**Kick-off: electric linear actuator, 24 V, 300 mm, 1000 N**

Our customers build roof vents, machine hoods and feed hatches. They want to open and close these from a wall switch instead of by crank. We need an electric linear actuator that they can pin in place and wire in minutes. Plan for 30,000 a year. It sells in the lower middle of the market, so cost matters in every piece, but returns for water damage would cost us more.

**Work**
- Stroke 300 mm, within 5 mm, stopping by itself at both ends and always able to reverse.
- 1000 N, push or pull. 7 mm/s unloaded, at least 4 mm/s at full load.
- Holds 2000 N either way with the power off.
- Duty: at most two minutes' running in any twenty.
- The customer's linkage puts no side load on it.

**Fit**
- Pin to pin, closed: 470 mm at most.
- Cross-section: within 95 x 55 mm, including the cable entry but not the free cable.
- Mass: under 1.5 kg.
- Each end sits in a fork with an 8 mm clevis pin, the two pins parallel. The forks are 21 mm wide inside. Their cheeks reach 9 mm past the pin toward the actuator's middle, and their bottoms lie 15 mm behind the pin.

**Supply**
- 24 V DC over two wires. The customer's switch reverses the polarity. No position signal is needed.
- At most 2 A at full load.
- The lead must reach a junction box 600 mm away.

**Environment**
- Outdoors, IP65, −10 to 50 °C.

Processes and suppliers are open. Please come back with a layout, the load path from pin to pin, and a frank list of what still needs testing.

---

## What the numbers ask for

Full load at 4 mm/s is only 4 W at the rod, so the motor can be small. The hard demands are 2000 N held without power, a closed length only 170 mm over the stroke, and water jets on a rod that slides.

I count stations in millimetres forward from the rear pin.

## Motor beside the screw

An in-line motor is slimmest, but it adds its 86.5 mm to the length: 425 + 86.5 = 512 mm, against 470. A worm drive with the motor set crosswise needs 86.5 mm plus half the tube, 14 mm, which breaks the 95 mm width. So the motor lies parallel to the screw, 35 mm away. A 19 mm motor radius and a 14 mm tube radius leave 2 mm between them. Pin to pin comes to 425 mm.

## A screw that locks itself

A ball screw needs less than half the torque, but it runs back under load and would hang on a brake alone. I take a single-start Tr12 x 3. Its lead angle is atan(3 / (π x 10.5)) = 5.2°, so it locks at a thread friction above 0.09.

Diameter is set by buckling. With the rod out, about 310 mm of screw stands between thrust bearing and nut. Taken as pinned at both ends, the 8.5 mm root buckles at π² x 210,000 x 256 / 310² = 5,500 N. A 10 mm screw of the same lead has a 6.5 mm root and buckles at 1,890 N, below the holding load.

The screw is C45 with a rolled thread. The nut is acetal. Ten full turns of about 49 mm² each carry 2000 N at 4 MPa.

## Torque, and three gear stages

At a friction of 0.14, 1000 N needs 1000 x 5.25 mm x tan(5.2° + 8.2°) = 1.25 N m at the screw. A 38 mm brushed motor gives 45 mN m at 4,000 rpm. Through 40.3:1 and three meshes at 0.9 each, that is 45 x 40.3 x 0.73 = 1.32 N m. Speed is 4,000 / 40.3 x 3 / 60 = 5 mm/s loaded, and 6.9 mm/s at the unloaded 5,600 rpm.

Two stages would need about 6.35:1 each. The last wheel would then have 70 teeth of module 0.7, some 50 mm over its tips. Two 1.8 mm walls bring that to over 53 mm, which leaves under 2 mm of the 55 for running clearance and draft. Three stages of 12:35, 11:38 and 11:44 fit a gearbox 40 mm thick.

The first wheel is acetal, for quiet running at the fast end. Its teeth see 45 / 3 = 15 N, or 15 / (8 x 0.5 x 0.35) = 11 MPa. The output wheel sees 86 N on 5 mm of face, about 65 MPa, which is acetal's yield. It and the second gear are therefore sintered steel, and the first pinion is case-hardened.

## Thrust from pin to pin

A 608 ball bearing has a static rating near 1.4 kN, too little for 2000 N along its axis. The balls of the 608 and a 607 therefore carry only gear forces, and their outer rings float in their seats. Two 8 x 16 x 5 thrust bearings, rated 3.5 kN static, sit one on each side of a 3 mm lip in the gear housing. Their safety at 2000 N is 1.75.

A push runs from the screw's shoulder through a spacer and the front thrust bearing to the lip, then through the housing's posts to the rear cover and its lug. A pull runs from an M6 lock nut through the clamped gear, spacer and bearing rings to the other side of the lip, and on through the cover screws. The M6 thread takes 2000 / 20.1 = 100 MPa.

The pull reaches the cover through three M4 screws and an M3, which is set across the bearing from the lower M4. For balance about the axis the M3 takes at most about half, so it sees up to 1,000 / 5.03 = 200 MPa.

## Tube, rod and stops

One 6063 extrusion, 33.5 x 31 mm, forms the guide tube, the screw ports, the grooves for the nut's three keys and a square channel for the switches. A plain tube would need a separate switch housing and its own seals.

The rod is 20 mm aluminium tube, screwed and staked onto the nut. At its thread it has 87 mm² of metal, so 2000 N gives 23 MPa. In a pull about half the load also crosses the nut's neck behind that thread, 71 mm² of acetal, at 14 MPa. A bonded plug fills the end around the eye.

Hard stops lie 3 mm beyond each end of the stroke: the thrust bearing's washer at the rear, and an acetal guide on the screw's tip at the front.

## Ends of travel without a controller

Two lever switches stand in the channel, and a cam on the nut presses them. Each opens the motor circuit about 1 mm before its end of the stroke. With the switch alone the motor could not start back, so a 5 A diode across it, soldered beside it on its board, lets the motor reverse. The cam's crest lies 1.5 mm past the nominal trip height of a lever, against a trip spread of 0.8 mm, so no switch is set by hand.

The two leads between the switch boards lie under eight clips, clear of nut and screw. Over 268 mm the ABS strip outgrows copper by 268 x 0.000073 x 45 = 0.9 mm at 65 °C inside, so the leads are laid with slack.

## Keeping water out

Every joint between castings, tubes and cap has a flat gasket whose squeeze is set by metal or plastic stops: 1 mm rubber in 0.75 mm between machined faces, 1.5 mm soft rubber in 1.15 mm on the tube's sawn ends. The rod's O-ring is squeezed 0.3 mm.

The supply cable has a moulded elbow. Its neck is trapped between cover and housing, and a 12 x 12 mm catch inside takes the pull.

## Processes at 30,000 a year

- Housing, cover and motor ends: die-cast A380. Only seats, pin holes, threads and sealing faces are cut. This asks for draft, mostly 1.5° outside and 3° inside.
- Cap, bush, nut, strip and first wheel: injection moulded.
- Steel wheels and spacers: sintered.
- Bearings, O-ring, switches, connectors, magnets, wound armature and brush gear: bought.

## Assembly and service

The motor is closed with two long tie screws as a unit that can be run before fitting, then screwed to the housing from inside. Screw, nut and rod follow, with the thrust bearings.

The switch strip is laid beside the nut before the tube slides over both, because the cam's crest, at 4.1 mm above the screw's axis, cannot pass a lever's root at 4.45 mm. Cap, link board and gears come next. The lock nut is tightened until the thrust bearings have no play.

The cable and switch leads plug into the link board, so nothing is soldered in the gearbox. In service the gears and the link board come out first, as they cover the tube's rear screws. The tube then comes off alone and the strip stays beside the nut.

## Check against the brief

- Stroke 300 ± 5 mm: estimated 298 to 301 mm with the motor's coast, give or take 2 mm for the switches' spread. To be tested. Reversing off a stop: met, through the diodes.
- 1000 N: met by calculation, as the motor stalls only at about 3,500 N. At a thread friction of 0.14 the screw needs 1.25 of the 1.32 N m, which leaves 5% for the rod's seal and the nut's keys. If they take more, the motor slows and draws more current, with 0.4 A in hand to the brief's limit.
- Speed: 5 mm/s loaded against 4, met. Unloaded it is at best 6.9 mm/s against 7, before the drag of gears and seal: missed. Before release the armature needs fewer turns, how many depends on that drag; each per cent of speed costs about one of current at full load, out of the 0.4 A in hand.
- Holding 2000 N: missed until the screw has a brake. For short loads the strength of the metal parts is met: the thrust bearings are rated 3,500 N, and the castings' posts yield at about as much. The nut's acetal neck isn't shown: the rod's tightening, the notch at the thread and the heat come on top of its 14 MPa and have to be worked out, and its creep under a lasting pull is to be tested. If it falls short, the nut needs a stronger material. Locking depends on a plain lithium grease that should give a friction of 0.10 to 0.14, close to the limit of 0.09. To be tested on a run-in unit. Shaking can undo so thin a margin and drop a hood on someone, so before release the screw needs a brake that holds the 2000 N by itself and lets go while the motor drives, which has no torque to spare for its drag. Without the thread's friction that takes 2000 x 3 mm / (2 x π) = 0.95 N m at the screw. The brake's kind, drag and place have to be worked out; it may cost some of the 45 mm of length in hand.
- Duty: two minutes at 1.6 A put 12.3 W x 120 s into an armature of 55 J/K, a rise of 27 K. To be tested over repeated cycles.
- Closed length: met, 425 mm against 470.
- Cross-section: met, about 85 x 48 mm over the cable elbow, against 95 x 55.
- Mass: expected to be met, as a like unit with the same stroke has 1.24 kg. To be weighed.
- Forks: met. The lug is 18 mm wide and the rod 20 mm, in forks of 21 mm. Both ends reach 9 mm past their pins, where 15 mm is free, and the rear fork clears the cover by 4 mm. At the inner hard stop the fork clears the cap's screw heads by 1.6 mm. The rod's eye is timed to its thread, and the nut's thread to its keys, so the pins lie parallel within the keys' play of about 1°.
- Supply: two wires and a reversing switch, met. Current at full load: 1.6 A by calculation against 2 A, but not yet shown. The seal, the keys, a hot motor's weaker magnets, the new armature and the brake all draw on the same 0.4 A, so their sum has to be worked out and the current measured. Starting takes 24 / 4.8 = 5 A.
- Lead: met, 700 mm against 600.
- IP65 and −10 to 50 °C: to be tested.
- Cost: not costed. Every piece has to be priced at 30,000 a year before release.

One weak spot I can't accept: there is no clutch or thermal cut-out. A jammed load meets the motor's stall, 157 / 45 x 1000 = 3,500 N at a thread friction of 0.14. That takes the thrust bearings to their static rating and the edges of the castings' posts to about yield; at a friction of 0.10 it is about 4,200 N, which passes both. Only a 2 A slow fuse outside ends it, perhaps seconds after a hand is caught. Before release the link board needs a current limiter that caps the force, switches off if the jam lasts and even then lets the motor reverse at once; its setting must still let a full load start, and has to be tested. The model doesn't yet have this limiter, the screw's brake or the armature with fewer turns.

Two weak spots in the sealing stay open:

- There is no vent and no rod wiper. Pressure inside falls as the rod goes out, so the spray test must include strokes. If water gets in, the gearbox needs a membrane vent and the cap a wiper.
- Along the channel the cap is held only by the two screws beside it. I estimate that it lifts up to 0.16 mm there after creep, out of 0.35 mm squeeze. Should it leak there, the cap must be made stiffer or get another screw.

design.py (build123d, millimetres) builds the pieces and their assembly, and ends with product, the parts list, where each made piece names the folder of its shop programs. Its other words: bodies: what moves as one, the first standing still; joins: how the copies of a body hold; joints: a tree, each at 0 in the pose drawn; stops: copies that meet at the end of a range; couples: gears, screws, belts and cables; followers: pushed along until they touch; cables: drawn only; order: each copy with the way it comes from, and how far; show: about six seconds of the product at work; stands: false if it is held, hung or bolted down; mounted: what a wall, door or bench holds; in_place: wound, tied or threaded where it sits; carries: the load of its use; yearly: how many are made in a year; spec: the ratings, loads, sizes and flows of such a product; drives: what moves each axis; tools: tool points with their payload. Part 1 of 3:

FILE: design.py
"""Parallel-drive electric linear actuator: 24 V, 300 mm stroke, 1000 N, IP65.

Sizes are given in the actuator's own frame: z runs along the rod from the rear pin (a "station"),
x from the motor toward the switch channel, y along the two pins.
"""

from math import acos, asin, atan2, cos, degrees, hypot, pi, radians, sin, tan

from build123d import *


# Ratings and mounting
STROKE, CLOSED, EYE_D = 300, 425, 8
OVERRUN = 3  # from each end of the stroke to its hard stop
THRUST, HOLDING, STALL, SPEED = 1000, 2000, 3500, 7
VOLTS, MOTOR_OHMS = 24, 4.8
OUTER_DRAFT, INNER_DRAFT, MOULD_DRAFT, SHUT_OFF_DRAFT = 1.5, 3, 0.6, 4
GASKET_T, GASKET_GAP = 1, 0.75  # free, and as squeezed against a hard stop between machined faces
SOFT_GASKET_T, SOFT_GAP = 1.5, 1.15  # likewise, in 50 Shore A, on the sawn ends of the profile

# Gearbox
BOX_W, BOX_END, BOX_CORNER, BOX_WALL = 40, 21.5, 4, 1.8
MOTOR_AT = (-35, 0)
BACK, SEAM, FRONT, MOTOR_SEAT, COLLAR_END = 13, 28, 34, 35.5, 44.5
RIM = SEAM + GASKET_GAP
COLLAR_WALL, ROOT_R = 1.6, 0.7
LUG_W, LUG_H, LUG_END, LUG_DOME, LUG_DRAFT = 20.4, 18.4, -9, 25, 1
LUG_ROOT_R = 3
COVER_FLOOR, FLOOR, SOCKET, POST_END, HEAD_SEAT = 15.5, 32, 41.5, 22.5, 17.5
POSTS, POST_D = [(15.5, 14), (15.5, -14), (-49, 0)], 7.4
POST_TAP, POST_DRILL = 7.4, 9  # depths of the M4 holes
STAY, STAY_D, STAY_SEAT, STAY_TAP, STAY_DRILL = (-14.6, 14.6), 6.2, 16, 5.6, 7.2  # an M3 post across the bearing from the lower one
SEAL_RING_T = 1  # under the heads of the cover screws
GASKET_PEGS, GASKET_PEG_D, GASKET_PEG_END, GASKET_BAND, GASKET_EYE = [(-2.5, -15.9), (-29.5, -15.9)], 2.6, 27.4, 2, 1.2
NUT_ROOM_D, NUT_ROOM_FLOOR, LAND_W, LAND_REACH = 14.5, 6.4, 2.6, 11.8
PIN_BOSS_D, PIN_BOSS_FACE, PIN_END = 6.4, 31.2, 34
PIN_PRESS, PIN_PLAY, PIN_PILOT, REAM_RELIEF = 0.02, 0.04, 2.8, 0.5
CAST_STOCK, LEAD_IN = 0.3, 0.4

# Radial bearings (bore, outside, width, inner ring's outside, outer ring's bore), free to float in their seats
FRONT_BEARING, REAR_BEARING = (8, 22, 7, 12.5, 13.1), (7, 19, 6, 10.8, 11.4)
REAR_BEARING_AT, SEAT_ROOM, SHIM_D, SHIM_T = 15.5, 0.5, 12, 0.5
REAR_SEAT, REAR_SEAT_FACE = REAR_BEARING_AT - SEAT_ROOM, REAR_BEARING_AT + REAR_BEARING[2] - 0.2
FRONT_SEAT = FLOOR + FRONT_BEARING[2] + SHIM_T
SPACER_D, SPACER_BORE, SPACER_L = 12.4, 8.1, 5

# Two F8-16M thrust ball bearings, one each side of a lip in the housing; the lock nut takes up their play
THRUST_D, THRUST_T, THRUST_WASHER_T, THRUST_PLAY = 16, 5, 1.6, 0.2
LIP_D, LIP_T, RECESS_DEPTH, THRUST_BOSS_D = 9, 3, 1.5, 21.4
LIP_AT = FRONT_SEAT + THRUST_T
LIP_END = LIP_AT + LIP_T
BOSS_END, THRUST_END = LIP_END + RECESS_DEPTH, LIP_END + THRUST_T

# Gear train, 40.3:1 (module, teeth, profile shift and, where the tips would be too narrow, the modules taken off them)
MOTOR_PINION, FIRST_WHEEL = (0.5, 12, 0.3), (0.5, 35, -0.3)
FIRST_PINION, SECOND_WHEEL = (0.6, 11, 0.45, 0.1), (0.6, 38, -0.45)
SECOND_PINION, OUTPUT_WHEEL = (0.7, 11, 0.4), (0.7, 44, -0.4)
PRESSURE_ANGLE, TOOTH_THINNING = 20, 0.05
SECOND_OFFSET = -5.8
PIN_D, PIN_L, GEAR_BORE = 3, 18, 3.05
FIRST_GEAR_AT, FIRST_WHEEL_W, FIRST_PINION_L = 18, 8, 13
KEY_GROOVE_D, KEY_GROOVE, WHEEL_RECESS_R, WHEEL_WEB = 5.4, (3.5, 4.5), (5.2, 6.6), 2.4
SECOND_GEAR_AT, SECOND_PINION_L, SECOND_WHEEL_W = 21.8, 6, 3.2
OUTPUT_W, OUTPUT_HUB_D, OUTPUT_HUB_L, END_FLOAT = 5, 10.6, 0.5, 0.2
MOTOR_PINION_AT, MOTOR_PINION_W, MOTOR_PINION_BORE = 17.5, 9, 3.14
OUTPUT_AT = REAR_BEARING_AT + REAR_BEARING[2] + OUTPUT_HUB_L

# Profile
PROFILE_R, RIB_R, CHANNEL_END, CHANNEL_H, PROFILE_L = 14, 3, 19.5, 24, 360.5
PORTS = [(8.5, 12.5), (-8.5, 12.5), (-8.5, -12.5), (8.5, -12.5)]
PROFILE_AT = SOCKET + SOFT_GAP
BORE_R, CHANNEL_IN, CHANNEL_FLOOR = 12.4, 17.7, -10.4
PORT_D, PORT_SLIT, PORT_SCREW_L = 2.3, 1.3, 19  # one screw serves both ends
KEY_ANGLES, GROOVE_W, GUIDE_RIB_W, GUIDE_RIB_R = (90, 180, 270), 3.3, 1.4, 10.9
STOP_R, STOP_D = 13, 3.6  # feet of housing and cap, which stand on the profile beside each screw

# Front cap
CAP_T, CAP_GROW, CAP_DRAFT = 4.2, 0.3, 1
CAP_AT = PROFILE_AT + PROFILE_L + SOFT_GAP
CAP_BORE, CAP_HOLE_D, GUIDE_BORE, SLEEVE_D, SLEEVE_L = 20.4, 3.2, 20.2, 24.6, 8
SEAL_CORD, GLAND_D, GLAND_W, GLAND_DEPTH = 1.5, 22.4, 2.1, 3
SEAL_LEAD_ANGLE, SEAL_LEAD_R, GLAND_LEAD_L = 20, 2, 0.9  # the O-ring's lead-ins on rod and gland, to ISO 3601-2
SCREW_SEAL = (3, 5.5, 0.5)  # a flat washer under each screw head
CAP_POCKET, CAP_POCKET_X, CAP_SKIN, CAP_RIB_W = 4.8, 15.4, 2.4, 1.8

# Lead screw, Tr12 x 3 to ISO 2904
LEAD, SCREW_D, PITCH_D, NUT_MINOR, NUT_MAJOR = 3, 12, 10.5, 9, 12.5
SCREW_TAIL, TAIL_THREAD_D, LOCK_THREAD_L, TAIL_STEP, CENTRE_HOLE_D = 7, 6, 9.3, 17.8, 2.5
JOURNAL_STEP, FLATS_AF, FLATS_END = OUTPUT_AT + END_FLOAT, 7, OUTPUT_AT + OUTPUT_W + 0.5
SHOULDER = THRUST_END + SPACER_L  # a second spacer spreads the push from this shoulder over the thrust bearing
THREAD_AT = SHOULDER + LEAD / 2
STUB_D, STUB_L, TIP_TAP, TIP_DRILL = 8, 6.2, 12, 15
GUIDE_D, GUIDE_L, GUIDE_FLAT, TIP_WASHER = 15.6, 6, 0.6, (5.3, 15, 1.2)

# Drive nut
NUT_D, NUT_HEAD_L, NUT_SPIGOT_L, NUT_COLLAR_D, NUT_COLLAR_T = 17, 24, 18, 19.8, 2.5
NUT_POCKET_D, NUT_POCKET_L, NUT_MOUTH_D, NUT_LEAD_IN = 13.2, 6.5, 11.6, 2.4
NUT_RELIEF_D, NUT_RELIEF_W, COLLAR_STOCK, ROD_PITCH = 15.7, 2, 0.2, 1
KEY_W, KEY_R = 3, 12.15
CAM_X, CAM_CREST, CAM_FOOT, CAM_BACK, CAM_FLAT, CAM_RAMP = (11.1, 16.3), 4.1, 9.2, 10.15, 0.5, 7
STAKES, STAKE_D, STAKE_GROOVE_L, PUNCH_D = [(0, 10.4), (0, -10.4)], 6.2, 9, 3
CREST_END = 13.8
NUT_AT = THRUST_END + OVERRUN
THREAD_END = NUT_AT + NUT_HEAD_L + NUT_SPIGOT_L + STROKE + OVERRUN

# Rod
ROD_D, EYE_TO_TIP, ROD_END_D, TIP_R, PLUG_HEAD = 20, 9, 19.2, 0.5, 0.8  # the end's chamfer is drawn out as the O-ring's lead-in
ROD_BORE, ROD_TAP, PLUG_SEAT_D, PLUG_D, PLUG_L = 16, 20, 17, 16.95, 18
ROD_AT = NUT_AT + NUT_HEAD_L
ROD_L = CLOSED + EYE_TO_TIP - PLUG_HEAD - ROD_AT
ROD_LEAD_L = (ROD_D - ROD_END_D) / 2 / tan(radians(SEAL_LEAD_ANGLE))

# Motor
MOTOR_D, BELL_L, MOTOR_TUBE_L, END_COVER_L = 38, 5, 74, 6
MOTOR_BORE, TUBE_SEAT_D, SPIGOT_D, SPIGOT_L, CUP_D, CUP_FLOOR = 33, 34.6, 34.54, 3.6, 31, 2.2
NOSE_D, NOSE_L, NOSE_PLAY, SHAFT_HOLE_D, ROTOR_FLOAT = 11, 7, 0.04, 4.5, 0.6
SHAFT_D, BUSH_BORE, BUSH_D, BUSH_L, BUSH_SEAT_D, BELL_BUSH_AT = 3.17, 3.2, 7, 6, 6.97, -5.5
TIES, TIE_HOLE_D, TIE_L, TIE_TAP, TIE_DRILL = [(0, 13.5), (0, -13.5)], 3.4, 82, 5.9, 7.1
TIE_D, TIE_SHANK_D, TIE_THREAD_L, TIE_HEAD_D, TIE_HEAD_H, TIE_KEY, TIE_SOCKET = 3, 2.7, 12, 5.4, 2.6, 2, 1.5
KEYWAY_W, KEYWAY_R, TOOTH_L, TOOTH_T, TOOTH_PLAY = 3, 17.2, 1.8, 1.4, 0.1  # a tooth on each spigot times the magnets to the brushes
MOUNT_R, MOUNT_ANGLES, MOUNT_SEAT, MOUNT_BOSS_D = 12.5, (130, 310), 33.4, 7  # the M3 screws that hold the motor
CARD_SCREW_R, CARD_SCREW_ANGLES, CARD_D, CARD_T = 12, (154, 334), 30, 1.5
WINDOW_R, WINDOW_ANGLE, WINDOW_D = 10.5, 225, 6.3
TERMINAL_POST_D, TERMINAL_D, TERMINAL_PITCH, TERMINAL_END = 5.5, 1, 3.2, 28.2
CAGE_R, CAGE_W, CAGE_H, CAGE_WALL, BRUSH_END, TAB_R = (5.5, 14.5), 5, 5.5, 0.4, 10, 11.5
CAGE_RIVETS, RIVET_D = [(8.5, 0), (12.5, 0)], 1.6
CORE_L, CORE_D, AIR_GAP, MAGNET_ARC, COMMUTATOR_D = 40, 23, 0.5, 130, 9
SLOTS, SLOT_R, SLOT_MOUTH, CORE_TOOTH_W, COIL_R = 12, (7, 10.5), 1.4, 2, 10
TUBE_SEAT_L = SPIGOT_L - GASKET_GAP
CARD_TOP = MOTOR_SEAT + BELL_L + CARD_T
MOTOR_TUBE_AT = MOTOR_SEAT + BELL_L + GASKET_GAP
END_COVER_AT = MOTOR_TUBE_AT + MOTOR_TUBE_L + GASKET_GAP
CORE_AT = MOTOR_TUBE_AT + (MOTOR_TUBE_L - CORE_L) / 2
TAB_STATION = CARD_TOP + CAGE_H + 1.5

# Limit switches (places along a board count from a datum under its switch)
SWITCH_X, STRIP_W, STRIP_H, STRIP_FLOOR, STRIP_WALL, STRIP_FOOT = 14.1, 6.8, 2.7, 1, 1, 0.7
STRIP_PLAY, STRIP_LIP, STRIP_RIB_W, GATE_NOTCH_L, GATE_NOTCH_DEPTH = 0.2, 1, 1.2, 8, 0.4
TOE_L, TOE_W, TOE_H = SOFT_GAP - 0.1, 1.4, 2.1
CLIPS, CLIP_L, CLIP_T, CLIP_GAP, CLIP_ROOT_R = 8, 4, 1, 1.2, 0.4  # pairs of lips that keep the two links in the strip's trough, clear of nut and screw
BOARD_ENDS, BOARD_T = (-15.5, 29.5), 1.6
BOARD_PEGS, BOARD_PADS, PAD_OFFSET, DIODE_AT = (-9.6, 23.2), (-13.2, 26.8), 1.5, 17.2
PEG_D, PEG_HOLE_D, PEG_HEAD_D, PEG_HEAD_H = 1.8, 2, 3, 0.8
SWITCH_ENDS, SWITCH_W, SWITCH_H, CHEEK_H, SWITCH_PINS, LEAD_HOLE_D = (-7.1, 12.7), 6.4, 9.5, 10.2, (-5.3, 3.5, 10.8), 1.2
PIVOT_AT, PIVOT_H, PIVOT_D, LEVER_L, LEVER_W, LEVER_T, LEVER_RISE = -4.6, 9.4, 1.2, 14.5, 3.6, 0.3, 1.15
TIP_FREE = 8.3  # a lever trips at y = 5.6, give or take 0.8, and the crest can take it 1.5 further: nothing needs setting
TIP_TO_CREST = 0.8  # at each end of the stroke a lever's tip stands on its ramp, so far short of the crest
BOARD_Y = CHANNEL_FLOOR + STRIP_H
SWITCH_Y = BOARD_Y + BOARD_T
TIP_REACH = PIVOT_AT + LEVER_L + TIP_TO_CREST
TIP_PRESSED = CAM_CREST + TIP_TO_CREST * (CAM_FOOT - CAM_CREST) / CAM_RAMP
REAR_SWITCH_AT = NUT_AT + CREST_END - CAM_FLAT - TIP_REACH
FRONT_SWITCH_AT = NUT_AT + CREST_END + STROKE + TIP_REACH
STRIP_L = FRONT_SWITCH_AT - BOARD_ENDS[0] + 1 - SOCKET
TROUGH_ENDS = (REAR_SWITCH_AT + BOARD_PADS[1], FRONT_SWITCH_AT - BOARD_PADS[1])
CLIP_PITCH = (TROUGH_ENDS[1] - TROUGH_ENDS[0]) / (CLIPS + 1)
CLIP_STATIONS = [TROUGH_ENDS[0] + (k + 1) * CLIP_PITCH for k in range(CLIPS)]

# Link board, which joins cable, switches and motor; sockets: (place, bearing of the mouth)
LINK_AT, LINK_T, LINK_ROOM, LINK_END = 31.4, 1, 0.45, (-37.4, 0.3)
LINK_SCREWS, LINK_SCREW_HOLE_D, LINK_PAD_D, LINK_TAP, LINK_DRILL = [(0, 13.5), (-40.5, -13.3)], 2.7, 4.4, 4, 5.2
SUPPLY_SOCKET, SWITCH_SOCKET = ((-33.6, 12.4), 206), ((13.8, 5), 270)
SOCKET_W, SOCKET_ENDS, SOCKET_H, CONTACT_PITCH = 7.95, (-4.15, 3.45), 2, 2  # Molex Pico-Lock 2.0
LEAD_PLUG_W, LEAD_PLUG_ENDS, LEAD_PLUG_H, LEAD_PLUG_BARB = 6, (-4.5, 0.7), 1.5, 0.35
RECEPTACLE_D, RECEPTACLE_HOLE_D = 1.8, 1.9

# Cable and elbow
CABLE_D, CORE_WIRE_D = 4.5, 1.4
ELBOW_ANGLE, ELBOW_AT, ELBOW_BEND = 135, 23, 57
KNEE_OUT, KNEE_D, TAIL_L, TAIL_D = 4.6, 9.4, 19, 7.8
FLANGE_W, FLANGE_L, FLANGE_T = 10.4, 11.4, 1.5
TAIL_GROOVES, TAIL_GROOVE_PITCH, TAIL_GROOVE_W, TAIL_GROOVE_DEPTH = 4, 2.1, 1, 0.8
NECK_W, NECK_L, NECK_SQUEEZE, SHEATH_DEPTH = 6.6, 3.5, 0.3, 14
CATCH_W, CATCH_ENDS, CATCH_T = 12, (-4.8, 7.2), 2.5
CORE_PITCH, CORE_TURN_AT, CORE_BEND_R, CORE_TILT = 2.2, 3, 6, 20  # the way of the two cores through the elbow


def polar(radius, angle, centre=(0, 0)):
    return centre[0] + radius * cos(radians(angle)), centre[1] + radius * sin(radians(angle))


def bearing_of(start, end):
    return degrees(atan2(end[1] - start[1], end[0] - start[0]))


def centre_distance(pinion, wheel):
    return pinion[0] * (pinion[1] + wheel[1]) / 2


def tip_radius(module, teeth, shift, topping=0):
    return module * (teeth / 2 + 1 + shift - topping)


def first_gear_place(second):
    """The first gear lies where it meshes with both the motor pinion and the second gear."""
    span = hypot(second[0] - MOTOR_AT[0], second[1] - MOTOR_AT[1])
    to_motor, to_second = centre_distance(MOTOR_PINION, FIRST_WHEEL), centre_distance(FIRST_PINION, SECOND_WHEEL)
    corner = degrees(acos((to_motor**2 + span**2 - to_second**2) / (2 * to_motor * span)))
    return polar(to_motor, bearing_of(MOTOR_AT, second) + corner, MOTOR_AT)


SECOND_AT = (-((centre_distance(SECOND_PINION, OUTPUT_WHEEL) ** 2 - SECOND_OFFSET**2) ** 0.5), SECOND_OFFSET)
FIRST_AT = first_gear_place(SECOND_AT)
GEAR_PINS, PIN_FLOOR = [FIRST_AT, SECOND_AT], PIN_END - PIN_L - END_FLOAT
COVER_BOSS_FACES = [FIRST_GEAR_AT - END_FLOAT, SECOND_GEAR_AT - END_FLOAT]
CENTRE = [(0, 0)]
BOX_TIES = [(MOTOR_AT[0] + x, MOTOR_AT[1] + y) for x, y in TIES]
WINDOW = polar(WINDOW_R, WINDOW_ANGLE)
TERMINALS = [polar(WINDOW_R + side * TERMINAL_PITCH / 2, WINDOW_ANGLE, MOTOR_AT) for side in (-1, 1)]
MOUNTS, BOX_MOUNTS = ([polar(MOUNT_R, angle, centre) for angle in MOUNT_ANGLES] for centre in ((0, 0), MOTOR_AT))
CARD_SCREWS = [polar(CARD_SCREW_R, angle) for angle in CARD_SCREW_ANGLES]
# The elbow's frame on the gearbox wall: x outward, y along the wall, z along the rod
ELBOW_PLACE = Location((*polar(BOX_W / 2, ELBOW_ANGLE, MOTOR_AT), ELBOW_AT), (0, 0, ELBOW_ANGLE))
TAIL_WAY = Vector(cos(radians(ELBOW_BEND)), 0, -sin(radians(ELBOW_BEND)))
TAIL_PLANE = Plane(origin=(KNEE_OUT, 0, 0), x_dir=(0, 1, 0), z_dir=TAIL_WAY)
SHEATH_END = TAIL_PLANE.origin + TAIL_WAY * (TAIL_L - SHEATH_DEPTH)
CORE_WAY = Vector(-cos(radians(CORE_TILT)), 0, sin(radians(CORE_TILT)))


# Features, used inside a BuildPart


def prism(outline, start, end, draft=0, mode=Mode.ADD):
    """The outline, drawn from height start to height end and narrowing by the draft angle."""
    for face in outline.faces():
        solid = Solid.extrude(face, (0, 0, abs(end - start)))
        if draft:
            solid = solid.draft(solid.faces() - solid.faces().filter_by(Plane.XY), Plane.XY, draft)
        add(Pos(0, 0, start) * (solid if end > start else solid.mirror(Plane.XY)), mode=mode)


def rounds(places, d, start, end, draft=0, mode=Mode.ADD):
    """Round bosses, d across at height start and narrowing by the draft angle toward height end."""
    length, seat = abs(end - start), (Align.CENTER, Align.CENTER, Align.MIN)
    with Locations(*[Location((x, y, start), (0 if end > start else 180, 0, 0)) for x, y in places]):
        if draft:
            Cone(d / 2, d / 2 - length * tan(radians(draft)), length, align=seat, mode=mode)
        else:
            Cylinder(d / 2, length, align=seat, mode=mode)


def holes(places, d, start, end, draft=0):
    rounds(places, d, start, end, draft, Mode.SUBTRACT)


def turned(points, mode=Mode.ADD):
    """A body of revolution about z through (radius, height) points."""
    with BuildSketch(Plane.XZ) as section:
        Polygon(*points, align=None)
    revolve(section.sketch, Axis.Z, mode=mode)


def tapped(places, d, core, face, tap_depth, drill_depth):
    """Blind tapped holes running toward +z, with the drill's 140 degree point."""
    holes(places, d, face, face + tap_depth)
    holes(places, core, face, face + drill_depth)
    with Locations(*[(x, y, face + drill_depth) for x, y in places]):
        Cone(core / 2, 0, core / 2 * tan(radians(20)), align=(Align.CENTER, Align.CENTER, Align.MIN), mode=Mode.SUBTRACT)


def lead_in(places, d, face, way):
    """Chamfers the mouths of holes that run from the face toward +z (way 1) or -z (way -1)."""
    holes(places, d + 2 * LEAD_IN, face, face + way * LEAD_IN, 45)


def eye(height):
    """The cross hole for a mounting pin, along y."""
    with Locations((0, 0, height)):
        Cylinder(EYE_D / 2, BOX_W, rotation=(90, 0, 0), mode=Mode.SUBTRACT)


def edges_at(builder, height):
    return builder.edges().filter_by(lambda e: all(abs(e.position_at(t).Z - height) < 1e-4 for t in (0, 0.5, 1)))


# Outlines


def box_outline(inset=0):
    with BuildSketch() as outline:
        with Locations((MOTOR_AT[0], 0)):
            Circle(BOX_W / 2 - inset)
            Rectangle(BOX_END - inset - MOTOR_AT[0], BOX_W - 2 * inset, align=(Align.MIN, Align.CENTER))
        fillet(outline.vertices().group_by(Axis.X)[-1], max(BOX_CORNER - inset, 1.5))
    return outline.sketch


def profile_outline(grow=0, blend=0.8):
    """A round with four screw ribs and the square switch channel."""
    with BuildSketch() as outline:
        Circle(PROFILE_R + grow)
        with Locations(*PORTS):
            Circle(RIB_R + grow)
        with Locations((PORTS[0][0], 0)):
            Rectangle(CHANNEL_END + grow - PORTS[0][0], CHANNEL_H + 2 * grow, align=(Align.MIN, Align.CENTER))
        creases = outline.vertices().filter_by(lambda v: any(abs(hypot(v.X - x, v.Y - y) - RIB_R - grow) < 1e-4 for x, y in PORTS))
        fillet(creases.filter_by(lambda v: abs(hypot(v.X, v.Y) - PROFILE_R - grow) < 1e-4 or abs(abs(v.Y) - CHANNEL_H / 2 - grow) < 1e-4), blend)
        fillet(outline.vertices().group_by(Axis.X)[-1], 1.5 + grow / 2)
    return outline.sketch


def channel_window():
    """The housing's cored opening in line with the switch channel."""
    with BuildSketch() as window:
        with Locations((14.7, 0)):
            Rectangle(6.4, 18.6)
        Circle(13.2, mode=Mode.SUBTRACT)
        fillet(window.vertices().filter_by(lambda v: abs(v.Y) > 1), 1)
    return window.sketch


def post_pads(d):
    """The bosses of the three M4 screws, each run out into its wall."""
    with BuildSketch() as pads:
        for x, y in POSTS:
            with Locations((x + (d if x > 0 else -d), y + (d if y > 0 else -d if y < 0 else 0))):
                RectangleRounded(3 * d, 3 * d if y else d, d / 2 - 0.2)
    return pads.sketch


def wall_pads(places, d):
    """Smaller bosses, each run out into a side wall."""
    with BuildSketch() as pads:
        with Locations(*[(x, y + (d if y > 0 else -d)) for x, y in places]):
            RectangleRounded(d, 3 * d, d / 2 - 0.1)
    return pads.sketch


def catch_pad(depth):
    """The flat inside the wall on which the elbow's catch bears."""
    with BuildSketch() as pad:
        with Locations(Location((*polar(BOX_W / 2 - depth, ELBOW_ANGLE, MOTOR_AT), 0), ELBOW_ANGLE)):
            Rectangle(2 * depth, 2 * CATCH_W, align=(Align.MIN, Align.CENTER))
    return pad.sketch


def stop_feet(grow=0):
    with BuildSketch() as feet:
        with Locations(*[polar(STOP_R, bearing_of((0, 0), port)) for port in PORTS]):
            Circle(STOP_D / 2 + grow)
    return feet.sketch


def neck_outline(grow, top):
    """The elbow's neck and its notch, on the wall: round at the rear and open toward the seam."""
    r, height = NECK_W / 2 + grow, top - ELBOW_AT
    flare = height * tan(radians(INNER_DRAFT))
    with BuildSketch(Plane.YZ) as outline:
        with BuildLine():
            ThreePointArc((-r, 0), (0, -r), (r, 0))
            Polyline((r, 0), (r + flare, height), (-r - flare, height), (-r, 0))
        make_face()
    return outline.sketch


def gear_outline(module, teeth, shift, topping=0):
    """Involute teeth with rounded roots; the first tooth points along x."""
    angle, pitch = radians(PRESSURE_ANGLE), module * teeth / 2
    base, tip, root = pitch * cos(angle), tip_radius(module, teeth, shift, topping), pitch - module * (1.25 - shift)
    foot, thickness = root + module / 4, module * (pi / 2 + 2 * shift * tan(angle)) - TOOTH_THINNING

    def half(r):
        roll = acos(min(base / r, 1))
        return degrees(thickness / (2 * pitch) + tan(angle) - angle - tan(roll) + roll)

    start, step = max(base, foot), 360 / teeth
    radii = [start + (tip - start) * (k / 4) ** 1.5 for k in range(5)]
    with BuildLine() as tooth:
        for side in (-1, 1):
            Spline([polar(r, side * half(r)) for r in radii])
            if foot < start:
                Line(polar(foot, side * half(foot)), polar(start, side * half(start)))
        ThreePointArc(polar(tip, -half(tip)), (tip, 0), polar(tip, half(tip)))
        ThreePointArc(polar(foot, half(foot)), polar(root, step / 2), polar(foot, step - half(foot)))
    return Face(Wire([edge.rotate(Axis.Z, k * step) for k in range(teeth) for edge in tooth.edges()]))


def flats_outline(play=0):
    with BuildSketch() as outline:
        Circle((FRONT_BEARING[0] + play) / 2)
        Rectangle(SCREW_D, FLATS_AF + play, mode=Mode.INTERSECT)
    return outline.sketch


# Gearbox castings: both are drawn about the rear pin, so that their heights are stations


def gear_housing_casting():
    collar_root = COLLAR_WALL + (COLLAR_END - FRONT) * tan(radians(1))
    rim, foot, post_end, motor_seat = RIM - CAST_STOCK, RIM + 0.2, POST_END - CAST_STOCK, MOTOR_SEAT + CAST_STOCK
    pocket = THRUST_D + THRUST_PLAY - 2 * CAST_STOCK
    with BuildSketch() as bridge:  # joins the motor seat to the collar
        with Locations((-18, 0)):
            RectangleRounded(12, 21, 2)
    with BuildSketch() as land:  # ribs from the thrust boss stop the profile, and its squeezed gasket spreads between them
        add(stop_feet())
        for port in PORTS:
            Rectangle(STOP_R, LAND_W, align=(Align.MIN, Align.CENTER), rotation=bearing_of((0, 0), port))
        with PolarLocations(0, len(KEY_ANGLES), KEY_ANGLES[0], 270), GridLocations(0, GROOVE_W + GUIDE_RIB_W, 1, 2):
            Rectangle(LAND_REACH, GUIDE_RIB_W, align=(Align.MIN, Align.CENTER))
        with Locations(*PORTS):
            Circle(CAP_HOLE_D / 2, mode=Mode.SUBTRACT)
    with BuildPart() as collar:
        prism(box_outline(-5), FRONT, FRONT - 1)
        prism(profile_outline(collar_root), FRONT - 1, COLLAR_END, 1)
        fillet(collar.faces().filter_by(Plane.XY).sort_by(Axis.Z)[1].inner_wires().edges(), ROOT_R)
        fillet(edges_at(collar, COLLAR_END), 0.5)
        split(bisect_by=Plane.XY.offset(FRONT), keep=Keep.TOP)
        extrude(collar.faces().sort_by(Axis.Z)[0], amount=1)
        prism(box_outline(), rim, COLLAR_END, OUTER_DRAFT, Mode.INTERSECT)
    with BuildPart() as casting:
        prism(box_outline(), rim, FRONT, OUTER_DRAFT)
        fillet(edges_at(casting, FRONT), 0.7)
        prism(box_outline(BOX_WALL), rim, FLOOR, INNER_DRAFT, Mode.SUBTRACT)
        rounds(GEAR_PINS, PIN_BOSS_D, FLOOR, PIN_BOSS_FACE, 10)
        fillet(edges_at(casting, FLOOR), ROOT_R)
        add(collar.part)
        rounds([MOTOR_AT], MOTOR_D + 0.2, FRONT - 1, motor_seat, INNER_DRAFT)
        prism(bridge.sketch, FRONT - 1, MOTOR_SEAT, INNER_DRAFT)
        prism(profile_outline(0.3), COLLAR_END, SOCKET, INNER_DRAFT, Mode.SUBTRACT)
        prism(land.sketch, SOCKET, PROFILE_AT)
        rounds(CENTRE, THRUST_BOSS_D, SOCKET, BOSS_END, OUTER_DRAFT)
        fillet(edges_at(casting, BOSS_END), 0.6)
        rounds(POSTS, POST_D, foot, post_end, OUTER_DRAFT)
        rounds([STAY], STAY_D + 0.2, foot, post_end, 1)
        rounds(GASKET_PEGS, GASKET_PEG_D, foot, GASKET_PEG_END, INNER_DRAFT)
        with BuildPart() as feet:
            for pads in (post_pads(POST_D + 0.5), wall_pads([STAY], STAY_D + 0.7), wall_pads(GASKET_PEGS, GASKET_PEG_D + 0.8), catch_pad(NECK_L + 0.2)):
                prism(pads, FLOOR + 0.5, foot, INNER_DRAFT)
            prism(wall_pads(LINK_SCREWS, LINK_PAD_D), FLOOR + 0.5, LINK_AT, INNER_DRAFT)
            prism(box_outline(BOX_WALL / 2), foot, FLOOR + 0.5, mode=Mode.INTERSECT)
        holes(CENTRE, FRONT_BEARING[1] - 2 * CAST_STOCK, FLOOR, FRONT_SEAT - CAST_STOCK, INNER_DRAFT)
        holes(CENTRE, pocket, FRONT_SEAT - CAST_STOCK, LIP_AT - CAST_STOCK, INNER_DRAFT)
        holes(CENTRE, LIP_D + 0.3, LIP_AT - CAST_STOCK, LIP_END + CAST_STOCK, 2)
        holes(CENTRE, pocket, BOSS_END, LIP_END + CAST_STOCK, INNER_DRAFT)
        for face in (LIP_AT - CAST_STOCK, LIP_END + CAST_STOCK):
            fillet(edges_at(casting, face).sort_by(SortBy.LENGTH)[-1], 0.6)
        prism(channel_window(), FLOOR, SOCKET, INNER_DRAFT, Mode.SUBTRACT)
        holes(PORTS, 6.2, FLOOR, FLOOR + 2.6, INNER_DRAFT)
        holes(PORTS, 3.8, FLOOR, SOCKET, 2)
        holes(POSTS, 3.1, post_end, POST_END + 8, 2)
        holes([MOTOR_AT], NOSE_D - CAST_STOCK, FLOOR, motor_seat, 2)
        holes([*BOX_TIES, polar(WINDOW_R, WINDOW_ANGLE, MOTOR_AT)], WINDOW_D, FLOOR, motor_seat, INNER_DRAFT)  # the tie screws' heads clock the motor
        holes(BOX_MOUNTS, 6.3, FLOOR, MOUNT_SEAT, INNER_DRAFT)
        holes(BOX_MOUNTS, 3.6, MOUNT_SEAT, motor_seat, INNER_DRAFT)
    return casting.part


def make_gear_housing():
    with BuildPart() as housing:
        add(gear_housing_casting())
        with BuildPart(mode=Mode.SUBTRACT):  # rim and post ends are faced together, as they set the gasket's squeeze
            prism(box_outline(-1), RIM - 1, RIM)
            prism(box_outline(GASKET_BAND), RIM - 1, RIM, mode=Mode.SUBTRACT)
        prism(box_outline(), POST_END - 1, POST_END, mode=Mode.SUBTRACT)
        holes([MOTOR_AT], MOTOR_D + 0.2, MOTOR_SEAT, MOTOR_SEAT + 1)
        holes(CENTRE, FRONT_BEARING[1], LINK_AT, FRONT_SEAT)  # seat of the 608 bearing
        holes(CENTRE, THRUST_D + THRUST_PLAY, FRONT_SEAT, LIP_AT)  # seats of the F8-16M bearings
        holes(CENTRE, THRUST_D + THRUST_PLAY, LIP_END, BOSS_END)
        holes([MOTOR_AT], NOSE_D, FLOOR, MOTOR_SEAT)
        holes(GEAR_PINS, PIN_D - PIN_PRESS, PIN_BOSS_FACE, PIN_END)
        holes(GEAR_PINS, PIN_PILOT, PIN_END, PIN_END + REAM_RELIEF)
        lead_in(CENTRE, FRONT_BEARING[1], FLOOR, 1)
        lead_in(CENTRE, THRUST_D + THRUST_PLAY, FRONT_SEAT, 1)
        lead_in(CENTRE, THRUST_D + THRUST_PLAY, BOSS_END, -1)
        lead_in([MOTOR_AT], NOSE_D, MOTOR_SEAT, -1)
        lead_in(GEAR_PINS, PIN_D - PIN_PRESS, PIN_BOSS_FACE, 1)
        tapped(POSTS, 4, 3.3, POST_END, POST_TAP, POST_DRILL)
        tapped([STAY], 3, 2.5, POST_END, STAY_TAP, STAY_DRILL)
        tapped(LINK_SCREWS[:1], 2.5, 2.05, LINK_AT, LINK_TAP, LINK_DRILL)
        holes(LINK_SCREWS[1:], 2.5, LINK_AT, MOTOR_SEAT)
    return housing.part


def cover_room():
    """The hollow of the rear cover, round its bosses and ribs."""
    with BuildSketch() as ribs:
        for place in (*POSTS[:2], STAY, SECOND_AT):
            Rectangle(hypot(*place), 3.2, align=(Align.MIN, Align.CENTER), rotation=bearing_of((0, 0), place))
    with BuildPart() as room:
        prism(box_outline(BOX_WALL), SEAM + CAST_STOCK, COVER_FLOOR, INNER_DRAFT)
        prism(post_pads(POST_D + 0.8), BACK, POST_END - CAST_STOCK, INNER_DRAFT, Mode.SUBTRACT)
        prism(post_pads(12.4), BACK, HEAD_SEAT + 2, INNER_DRAFT, Mode.SUBTRACT)
        prism(wall_pads([STAY], STAY_D + 0.4), BACK, POST_END - CAST_STOCK, 2, Mode.SUBTRACT)
        prism(wall_pads([STAY], 9.2), BACK, STAY_SEAT + 1.4, INNER_DRAFT, Mode.SUBTRACT)
        holes(CENTRE, REAR_BEARING[1] + 4.4, COVER_FLOOR, REAR_SEAT_FACE, INNER_DRAFT)
        for place, face in zip(GEAR_PINS, COVER_BOSS_FACES):
            holes([place], PIN_BOSS_D + 0.3, COVER_FLOOR, face, INNER_DRAFT)
        fillet(edges_at(room, COVER_FLOOR), ROOT_R)
        prism(ribs.sketch, COVER_FLOOR, REAR_SEAT_FACE - 0.3, INNER_DRAFT, Mode.SUBTRACT)
        with Locations(ELBOW_PLACE * Location((-NECK_L, 0, 0), (0, 1, 0))):
            Box(NECK_L, 2 * CATCH_W, 2 * SEAM, align=(Align.MIN, Align.CENTER, Align.CENTER), mode=Mode.SUBTRACT)
        rounds(CENTRE, REAR_BEARING[1] - 2 * CAST_STOCK, REAR_SEAT_FACE, REAR_SEAT + CAST_STOCK, INNER_DRAFT)
        rounds(CENTRE, NUT_ROOM_D + 0.5, REAR_SEAT + CAST_STOCK, NUT_ROOM_FLOOR, INNER_DRAFT)
        fillet(edges_at(room, NUT_ROOM_FLOOR), 1)
        for places, d in ((POSTS, POST_D), ([STAY], STAY_D)):  # lands for the housing's posts
            holes(places, d - 0.4, POST_END - CAST_STOCK, POST_END + CAST_STOCK)
    return room.part


def cable_notch():
    with BuildPart() as notch:
        extrude(ELBOW_PLACE * neck_outline(0, SEAM + CAST_STOCK), amount=NECK_L + 1, both=True)
    return notch.part


def eye_core():
    """The tapered die pin that cores the lug's eye."""
    return Rot(90, 0, 0) * Solid.make_cone(EYE_D / 2 - CAST_STOCK, EYE_D / 2 - CAST_STOCK - 0.5, LUG_H + 1, Plane.XY.offset(-(LUG_H + 1) / 2))


def rear_cover_casting():
    with BuildSketch() as lug_section:
        RectangleRounded(LUG_W, LUG_H, 2)
    with BuildSketch() as flange_seat:
        with Locations(Location((*polar(BOX_W / 2 - 1, ELBOW_ANGLE, MOTOR_AT), 0), ELBOW_ANGLE)):
            Rectangle(2.1, FLANGE_W - 1)
    with BuildPart() as lug:
        prism(lug_section.sketch, BACK, LUG_END - 1, LUG_DRAFT)
        with Locations((0, 0, LUG_END + LUG_DOME)):
            Sphere(LUG_DOME, rotation=(0, 90, 0), mode=Mode.INTERSECT)
        fillet(lug.faces().filter_by(GeomType.SPHERE).edges(), 0.8)
    with BuildPart() as casting:
        prism(box_outline(), SEAM + CAST_STOCK, BACK, OUTER_DRAFT)
        fillet(edges_at(casting, BACK), 1)
        add(lug.part)
        fillet(edges_at(casting, BACK).filter_by(lambda e: hypot(e.center().X, e.center().Y) < LUG_W * 0.7), LUG_ROOT_R)
        prism(flange_seat.sketch, SEAM + CAST_STOCK, ELBOW_AT - FLANGE_W / 2 + 1, 1)
        add([cover_room(), cable_notch(), eye_core()], mode=Mode.SUBTRACT)
        holes(POSTS, 8.8, BACK, HEAD_SEAT, INNER_DRAFT)  # recessed screw heads
        holes(POSTS, 4.9, HEAD_SEAT, POST_END + CAST_STOCK, 2)
        holes([STAY], 6.6, BACK, STAY_SEAT, INNER_DRAFT)
        holes([STAY], 3.8, STAY_SEAT, POST_END + CAST_STOCK, 2)
    return casting.part


def make_rear_cover():
    with BuildPart() as cover:
        add(rear_cover_casting())
        prism(box_outline(-1), SEAM, SEAM + 1, mode=Mode.SUBTRACT)  # rim and lands are faced together, as they set the gasket's squeeze
        holes(POSTS, POST_D, POST_END, SEAM)
        holes([STAY], STAY_D, POST_END, SEAM)
        holes(CENTRE, REAR_BEARING[1], REAR_SEAT, SEAM)  # seat of the 607 bearing
        holes(GEAR_PINS, PIN_D + PIN_PLAY, PIN_FLOOR, SEAM)
        holes(GEAR_PINS, PIN_PILOT, PIN_FLOOR - REAM_RELIEF, PIN_FLOOR)
        lead_in(CENTRE, REAR_BEARING[1], REAR_SEAT_FACE, -1)
        for place, face in zip(GEAR_PINS, COVER_BOSS_FACES):
            lead_in([place], PIN_D + PIN_PLAY, face, -1)
        eye(0)  # for an ISO 2341 clevis pin of 8 mm
    return cover.part


# Profile, cap and rod


def profile_section():
    inner_lip, groove_h = SWITCH_X - STRIP_W / 2 - STRIP_PLAY, STRIP_FLOOR + STRIP_PLAY
    with BuildSketch() as rib:  # with the channel's wall it holds both feet of the switch strip down
        with Locations((inner_lip, CHANNEL_FLOOR)):
            RectangleRounded(STRIP_FOOT + STRIP_RIB_W, 2 * (groove_h + STRIP_LIP), 0.3, align=(Align.MAX, Align.CENTER))
        Circle(BORE_R, mode=Mode.SUBTRACT)
    with BuildSketch() as void:
        Circle(BORE_R)
        Rectangle(CHANNEL_IN, -2 * CHANNEL_FLOOR, align=(Align.MIN, Align.CENTER))
        fillet(void.vertices().group_by(Axis.X)[-1].sort_by(Axis.Y)[-1], 0.6)
        for angle in KEY_ANGLES:  # each pair of ribs makes a groove for a key of the nut
            for side in (-1, 1):
                with Locations(Rot(0, 0, angle) * Pos(GUIDE_RIB_R, side * (GROOVE_W + GUIDE_RIB_W) / 2)):
                    RectangleRounded(3, GUIDE_RIB_W, 0.4, align=(Align.MIN, Align.CENTER), mode=Mode.SUBTRACT)
        add(rib.sketch, mode=Mode.SUBTRACT)
        with Locations((SWITCH_X, CHANNEL_FLOOR)):
            RectangleRounded(STRIP_W + 2 * (STRIP_FOOT + STRIP_PLAY), groove_h, 0.2, align=(Align.CENTER, Align.MIN))
        for port in PORTS:  # open ports for ST2.9 tapping screws
            with Locations(port):
                Circle(PORT_D / 2)
                Rectangle(3.2, PORT_SLIT, align=(Align.MAX, Align.CENTER), rotation=bearing_of((0, 0), port))
    with BuildSketch() as section:
        add(profile_outline())
        add(void.sketch, mode=Mode.SUBTRACT)
    return section.sketch


def make_profile():
    with BuildPart() as profile:
        extrude(profile_section(), amount=PROFILE_L)
    return profile.part


def make_front_cap():
    """The screw heads bear with their whole width on its flat face."""
    with BuildSketch() as pockets:  # against sinks; the ribs between them hold the gasket down along the channel
        with Locations((CAP_POCKET_X, 0)), GridLocations(0, CAP_POCKET + CAP_RIB_W, 1, 3):
            RectangleRounded(CAP_POCKET, CAP_POCKET, 1)
    with BuildSketch() as feet:  # limit the gasket's squeeze
        add(stop_feet())
        Circle(BORE_R, mode=Mode.SUBTRACT)
    with BuildPart() as gland:  # for the rod's O-ring
        rounds(CENTRE, GLAND_D, 0, GLAND_DEPTH, MOULD_DRAFT)
        fillet(edges_at(gland, GLAND_DEPTH), 0.4)
        rounds(CENTRE, GLAND_D + 2 * GLAND_LEAD_L * tan(radians(SEAL_LEAD_ANGLE)), 0, GLAND_DEPTH / 2, SEAL_LEAD_ANGLE)
        fillet(gland.edges().filter_by(GeomType.CIRCLE).sort_by(Axis.Z)[1], SEAL_LEAD_R / 2)
    with BuildPart() as cap:
        prism(profile_outline(CAP_GROW), 0, CAP_T, CAP_DRAFT)
        fillet(edges_at(cap, CAP_T), 0.3)
        prism(feet.sketch, 0, -SOFT_GAP)
        add(gland.part, mode=Mode.SUBTRACT)
        prism(pockets.sketch, 0, CAP_T - CAP_SKIN, 2, Mode.SUBTRACT)
        fillet(edges_at(cap, CAP_T - CAP_SKIN), 0.5)
        holes(CENTRE, CAP_BORE, GLAND_DEPTH, CAP_T, 1)
        holes(PORTS, CAP_HOLE_D + 0.1, -SOFT_GAP, CAP_T, MOULD_DRAFT)
    return cap.part


def make_guide_bush():
    """Drawn about the cap's inner face. It stands on the ends of the profile's ribs, and its nose closes the gland."""
    nose = GLAND_DEPTH - GLAND_W
    mouth = GUIDE_BORE / 2 + (nose + SLEEVE_L) * tan(radians(MOULD_DRAFT))
    with BuildSketch() as slots:
        with PolarLocations(BORE_R, len(KEY_ANGLES), KEY_ANGLES[0], 270):
            Rectangle(8, GROOVE_W + 2 * GUIDE_RIB_W + 0.8)
    with BuildPart() as bush:
        rounds(CENTRE, SLEEVE_D, 0, -SLEEVE_L, MOULD_DRAFT)
        chamfer(edges_at(bush, -SLEEVE_L), 0.5)
        prism(slots.sketch, -SLEEVE_L, -SOFT_GAP, MOULD_DRAFT, Mode.SUBTRACT)
        rounds(CENTRE, GLAND_D - 0.15, 0, nose, MOULD_DRAFT)
        turned([(0, -SLEEVE_L), (mouth + 0.4, -SLEEVE_L), (mouth, 0.8 - SLEEVE_L), (GUIDE_BORE / 2, nose), (0, nose)], Mode.SUBTRACT)
    return bush.part


def rod_blank():
    outer, bore, thread, seat = ROD_D / 2, ROD_BORE / 2, NUT_D / 2, PLUG_SEAT_D / 2
    with BuildPart() as rod:
        turned([(thread + 0.3, 0), (outer - 0.3, 0), (outer, 0.3), (outer, ROD_L - ROD_LEAD_L), (ROD_END_D / 2, ROD_L),
                (seat + 0.3, ROD_L), (seat, ROD_L - 0.3), (seat, ROD_L - PLUG_L), (bore, ROD_L - PLUG_L),
                (bore, ROD_TAP), (thread, ROD_TAP), (thread, 0.3)])
        fillet(edges_at(rod, ROD_L - ROD_LEAD_L), SEAL_LEAD_R)  # the O-ring goes on over this taper
        eye(CLOSED - ROD_AT)  # for an ISO 2341 clevis pin of 8 mm
    return rod.part


def make_rod():
    """Its eye is timed to its thread, and the nut's thread to the keys, so that it comes tight with both eyes parallel.

    Two dents in line with the eye are then staked into the grooves of the nut, so that the rod can't unscrew.
    """
    dents = [(x, y, NUT_SPIGOT_L - STAKE_GROOVE_L / 2) for x, y in STAKES]
    with BuildPart() as bulges:
        with Locations(*dents):
            Sphere(STAKE_D / 2 - 0.05)
        rounds(CENTRE, NUT_D + 1, 0, ROD_TAP, mode=Mode.INTERSECT)
    with BuildPart() as rod:
        add([rod_blank(), bulges.part])
        with Locations(*dents):
            Sphere(PUNCH_D / 2, mode=Mode.SUBTRACT)
    return rod.part


def make_rod_plug():
    """Bonded in with a pin through its eye and the rod's. Its rounded head closes the rod's tapered end."""
    with BuildPart() as plug:
        rounds(CENTRE, PLUG_D, 0, PLUG_L)
        rounds(CENTRE, ROD_END_D, PLUG_L - PLUG_HEAD, PLUG_L)
        chamfer(edges_at(plug, 0), 0.3)
        fillet(edges_at(plug, PLUG_L), TIP_R)
        eye(PLUG_L - EYE_TO_TIP)
    return plug.part


# Screw and nut


def make_lead_screw():
    """Drawn about the start of its rolled thread, which is left plain."""
    length, journal, rear, tail = THREAD_END - THREAD_AT, FRONT_BEARING[0] / 2, REAR_BEARING[0] / 2, TAIL_THREAD_D / 2
    end, first, second, shoulder = (station - THREAD_AT for station in (SCREW_TAIL, TAIL_STEP, JOURNAL_STEP, SHOULDER))
    tip = length + STUB_L
    point = tip - TIP_DRILL
    with BuildPart() as screw:
        rounds(CENTRE, SCREW_D, 0, length)
        turned([(0, end), (tail - 0.6, end), (tail, end + 0.6), (tail, first), (rear - 0.3, first), (rear, first + 0.3), (rear, second),
                (journal - 0.3, second), (journal, second + 0.3), (journal, shoulder), (PITCH_D / 2, shoulder), (PITCH_D / 2, 0), (0, 0)])
        turned([(0, length), (STUB_D / 2, length), (STUB_D / 2, tip - 0.3), (STUB_D / 2 - 0.3, tip), (0, tip)])
        with Locations(*[(0, side * (FLATS_AF / 2 + 1), (JOURNAL_STEP + FLATS_END) / 2 - THREAD_AT) for side in (-1, 1)]):
            Box(SCREW_D, 2, FLATS_END - JOURNAL_STEP, mode=Mode.SUBTRACT)
        turned([(0, point - 0.76), (2.1, point), (2.1, tip - TIP_TAP), (2.5, tip - TIP_TAP), (2.5, tip), (0, tip)], Mode.SUBTRACT)
        turned([(0, end), (CENTRE_HOLE_D / 2, end), (0, end + CENTRE_HOLE_D / 2 / tan(radians(30)))], Mode.SUBTRACT)
    return screw.part


def ramp_room(end=CHANNEL_IN):
    """The room over the cam's front ramp, out to the x of end. Its sides lean, as the halves of the mould shut on each other there."""
    lean = (NUT_HEAD_L - CREST_END) * tan(radians(SHUT_OFF_DRAFT))
    with BuildSketch() as mouth:
        with Locations((CAM_X[0] - lean, CAM_FOOT)):
            Rectangle(end - CAM_X[0] + lean, CAM_FOOT - CAM_CREST + 3 * lean, align=(Align.MIN, Align.MAX))
    with BuildSketch(Plane.YZ) as ramp:
        Polygon((CAM_CREST, CREST_END), (CAM_FOOT, CREST_END), (CAM_FOOT, CREST_END + CAM_RAMP), align=None)
    with BuildPart() as room:
        prism(mouth.sketch, NUT_HEAD_L, CREST_END, SHUT_OFF_DRAFT)
        extrude(ramp.sketch, amount=end, dir=(1, 0, 0), mode=Mode.SUBTRACT)
    return room.part

def drive_nut_moulding():
    end, crest = NUT_HEAD_L + NUT_SPIGOT_L, CREST_END - CAM_FLAT
    with BuildSketch() as head:
        Circle(NUT_D / 2)
        for angle in KEY_ANGLES:
            Rectangle(KEY_R, KEY_W, align=(Align.MIN, Align.CENTER), rotation=angle)
        Polygon((5, 3.8), (CAM_X[0] + 0.5, 7.2), (CAM_X[0] + 0.5, CAM_BACK), (10, CAM_BACK), (3.5, 6), align=None)
        fillet(head.vertices().filter_by(lambda v: abs(hypot(v.X, v.Y) - NUT_D / 2) < 1e-4), 0.8)
    flare = (NUT_HEAD_L - CREST_END) * tan(radians(MOULD_DRAFT)) * CAM_BACK / (CAM_BACK - CAM_CREST)
    with BuildSketch() as lug:  # its outer flank takes its draft from the front ramp, where the mould parts
        Polygon((CAM_X[0], 0), (CAM_X[1] + flare, 0), (CAM_X[1], CAM_BACK), (CAM_X[0], CAM_BACK), align=None)
    with BuildSketch(Plane.YZ) as rear_ramp:  # one ramp presses each switch's lever
        Polygon((CAM_BACK + 1, crest - CAM_RAMP), (CAM_BACK + 1, NUT_HEAD_L), (CAM_CREST, NUT_HEAD_L), (CAM_CREST, crest), (CAM_FOOT, crest - CAM_RAMP), align=None)
    with BuildPart() as cam:
        prism(lug.sketch, NUT_HEAD_L, 0, MOULD_DRAFT)
        extrude(rear_ramp.sketch, amount=CHANNEL_IN, dir=(1, 0, 0), mode=Mode.INTERSECT)
    with BuildPart() as nut:
        prism(head.sketch, NUT_HEAD_L, 0, MOULD_DRAFT)
        add(cam.part)
        add(ramp_room(), mode=Mode.SUBTRACT)
        rounds(CENTRE, NUT_COLLAR_D, NUT_HEAD_L, NUT_HEAD_L - NUT_COLLAR_T, 1)  # smaller than the rod, so that it can't catch on a switch
        rounds(CENTRE, NUT_COLLAR_D, NUT_HEAD_L, NUT_HEAD_L + COLLAR_STOCK)
        rounds(CENTRE, NUT_D, NUT_HEAD_L, end, MOULD_DRAFT)
        chamfer(edges_at(nut, end), 0.6)
        holes(STAKES, STAKE_D, end, end - STAKE_GROOVE_L, MOULD_DRAFT)
        holes(CENTRE, NUT_MINOR, NUT_HEAD_L, 0, -MOULD_DRAFT)
        holes(CENTRE, NUT_MINOR, NUT_HEAD_L, end, -MOULD_DRAFT)
        holes(CENTRE, NUT_POCKET_D, 0, NUT_POCKET_L, MOULD_DRAFT)  # clears the spacer
        holes(CENTRE, NUT_MOUTH_D, NUT_POCKET_L, NUT_POCKET_L + NUT_LEAD_IN, 30)
        holes(CENTRE, NUT_MOUTH_D, end, end - NUT_LEAD_IN, 30)
    return nut.part


def make_drive_nut():
    with BuildPart() as relief:
        rounds(CENTRE, NUT_COLLAR_D + 1, NUT_HEAD_L, NUT_HEAD_L + NUT_RELIEF_W)
        holes(CENTRE, NUT_RELIEF_D, NUT_HEAD_L, NUT_HEAD_L + NUT_RELIEF_W)
    with BuildPart() as nut:
        add(drive_nut_moulding())
        add(relief.part, mode=Mode.SUBTRACT)
        holes(CENTRE, SCREW_D, NUT_POCKET_L, NUT_HEAD_L + NUT_SPIGOT_L)
    return nut.part


def make_tip_guide():
    """Loose on the stub, so that the tip screw clamps its washer on steel. A flat keeps the gate's vestige off the rod's bore."""
    with BuildSketch() as flat:
        with Locations((GUIDE_D / 2 - GUIDE_FLAT, 0)):
            Rectangle(GUIDE_D, GUIDE_D, align=(Align.MIN, Align.CENTER))
    with BuildPart() as guide:
        rounds(CENTRE, GUIDE_D, 0, GUIDE_L, MOULD_DRAFT)
        chamfer(edges_at(guide, GUIDE_L), 0.5)
        holes(CENTRE, STUB_D + 0.35, 0, GUIDE_L, MOULD_DRAFT)
        prism(flat.sketch, 0, GUIDE_L, -MOULD_DRAFT, Mode.SUBTRACT)
    return guide.part


def make_spacer():
    with BuildPart() as spacer:
        rounds(CENTRE, SPACER_D, 0, SPACER_L)
        holes(CENTRE, SPACER_BORE, 0, SPACER_L)
    return spacer.part


# Gears


def make_output_gear():
    with BuildPart() as gear:
        prism(gear_outline(*OUTPUT_WHEEL), 0, OUTPUT_W)
        rounds(CENTRE, OUTPUT_HUB_D + 0.2, 0, -OUTPUT_HUB_L, 11)
        prism(flats_outline(SPACER_BORE - FRONT_BEARING[0]), -OUTPUT_HUB_L, OUTPUT_W, mode=Mode.SUBTRACT)
    return gear.part


def make_second_gear():
    with BuildPart() as gear:
        prism(gear_outline(*SECOND_PINION), 0, SECOND_PINION_L)
        prism(gear_outline(*SECOND_WHEEL), SECOND_PINION_L, SECOND_PINION_L + SECOND_WHEEL_W)
        holes(CENTRE, GEAR_BORE, 0, SECOND_PINION_L + SECOND_WHEEL_W)
    return gear.part


def make_first_pinion():
    with BuildPart() as groove:
        rounds(CENTRE, 2 * KEY_GROOVE_D, *KEY_GROOVE)
        holes(CENTRE, KEY_GROOVE_D, *KEY_GROOVE)
    with BuildPart() as pinion:
        prism(gear_outline(*FIRST_PINION), 0, FIRST_PINION_L)
        add(groove.part, mode=Mode.SUBTRACT)
        holes(CENTRE, GEAR_BORE, 0, FIRST_PINION_L)
    return pinion.part


def wheel_recess():
    """Keeps the walls of the first wheel even."""
    inner, outer = WHEEL_RECESS_R
    with BuildPart() as recess:
        turned([(inner, FIRST_WHEEL_W), (inner + 0.1, WHEEL_WEB), (outer - 0.1, WHEEL_WEB), (outer, FIRST_WHEEL_W)])
        fillet(edges_at(recess, WHEEL_WEB), 0.5)
    return recess.part


def make_first_wheel():
    """Moulded over the end of the first pinion, whose teeth key it and whose groove keeps it on."""
    with BuildPart() as wheel:
        prism(gear_outline(*FIRST_WHEEL), 0, FIRST_WHEEL_W)
        for start, end in ((0, KEY_GROOVE[0]), (KEY_GROOVE[1], FIRST_WHEEL_W)):
            prism(gear_outline(*FIRST_PINION), start, end, mode=Mode.SUBTRACT)
        holes(CENTRE, KEY_GROOVE_D, *KEY_GROOVE)
        add(wheel_recess(), mode=Mode.SUBTRACT)
    return wheel.part


def make_motor_pinion():
    with BuildPart() as pinion:
        prism(gear_outline(*MOTOR_PINION), 0, MOTOR_PINION_W)
        holes(CENTRE, MOTOR_PINION_BORE, 0, MOTOR_PINION_W)
    return pinion.part


# Motor: the bell is drawn about its seat, the end cover about its shoulder


def spigot_tooth(end, way):
    """Stands on the end of a spigot and enters the tube's keyway."""
    with BuildSketch() as tooth:
        with Locations((KEYWAY_R - 0.2, 0)):
            Rectangle(TOOTH_T, KEYWAY_W - TOOTH_PLAY, align=(Align.MAX, Align.CENTER))
    prism(tooth.sketch, end - way * 0.5, end + way * TOOTH_L, 2)


def motor_bell_casting():
    top = BELL_L + SPIGOT_L
    with BuildSketch() as bosses:  # each takes a screw of the motor from behind and one of the brush card from ahead
        for mount, screw in zip(MOUNTS, CARD_SCREWS):
            SlotCenterPoint((Vector(mount) + Vector(screw)) / 2, mount, MOUNT_BOSS_D)
    with BuildPart() as room:
        rounds(CENTRE, CUP_D, top, CUP_FLOOR, INNER_DRAFT)
        fillet(edges_at(room, CUP_FLOOR), 0.8)
        prism(bosses.sketch, CUP_FLOOR - 1, BELL_L, INNER_DRAFT, Mode.SUBTRACT)
    with BuildPart() as casting:
        rounds(CENTRE, MOTOR_D, BELL_L + CAST_STOCK, -CAST_STOCK, OUTER_DRAFT)
        rounds(CENTRE, SPIGOT_D + 2 * CAST_STOCK + 0.2, BELL_L, top, 2)
        rounds(CENTRE, NOSE_D + 2 * CAST_STOCK + 0.4, 0, -NOSE_L, OUTER_DRAFT)
        fillet(edges_at(casting, -CAST_STOCK).sort_by(SortBy.LENGTH)[0], ROOT_R)
        spigot_tooth(top, 1)
        add(room.part, mode=Mode.SUBTRACT)
        holes(CENTRE, BUSH_D - 2 * CAST_STOCK, CUP_FLOOR, BELL_BUSH_AT + CAST_STOCK, INNER_DRAFT)
        holes(CENTRE, SHAFT_HOLE_D, BELL_BUSH_AT + CAST_STOCK, -NOSE_L, INNER_DRAFT)
        holes(TIES, TIE_HOLE_D + 0.5, top, -CAST_STOCK, 2)
        holes([WINDOW], WINDOW_D, CUP_FLOOR, -CAST_STOCK, INNER_DRAFT)
    return casting.part


def bell_nose_path():
    """The turned outline from the nose to the gasket's seat, as (radius, height)."""
    nose = (NOSE_D - NOSE_PLAY) / 2
    return [(nose - 0.5, -NOSE_L), (nose, 0.5 - NOSE_L), (nose, 0), (SPIGOT_D / 2 - 0.3, 0), (SPIGOT_D / 2, 0.3), (SPIGOT_D / 2, GASKET_GAP),
            (MOTOR_D / 2 + 1, GASKET_GAP)]


def spigot_path(shoulder, way):
    """The turned outline of a spigot for the motor tube, from its end to its shoulder."""
    end = shoulder + way * SPIGOT_L
    return [(SPIGOT_D / 2 - 0.2, end), (SPIGOT_D / 2, end - way * 0.3), (SPIGOT_D / 2, shoulder), (MOTOR_D / 2 + 1, shoulder)]


def turn_away(path):
    turned([*path, (path[-1][0], path[0][1])], Mode.SUBTRACT)
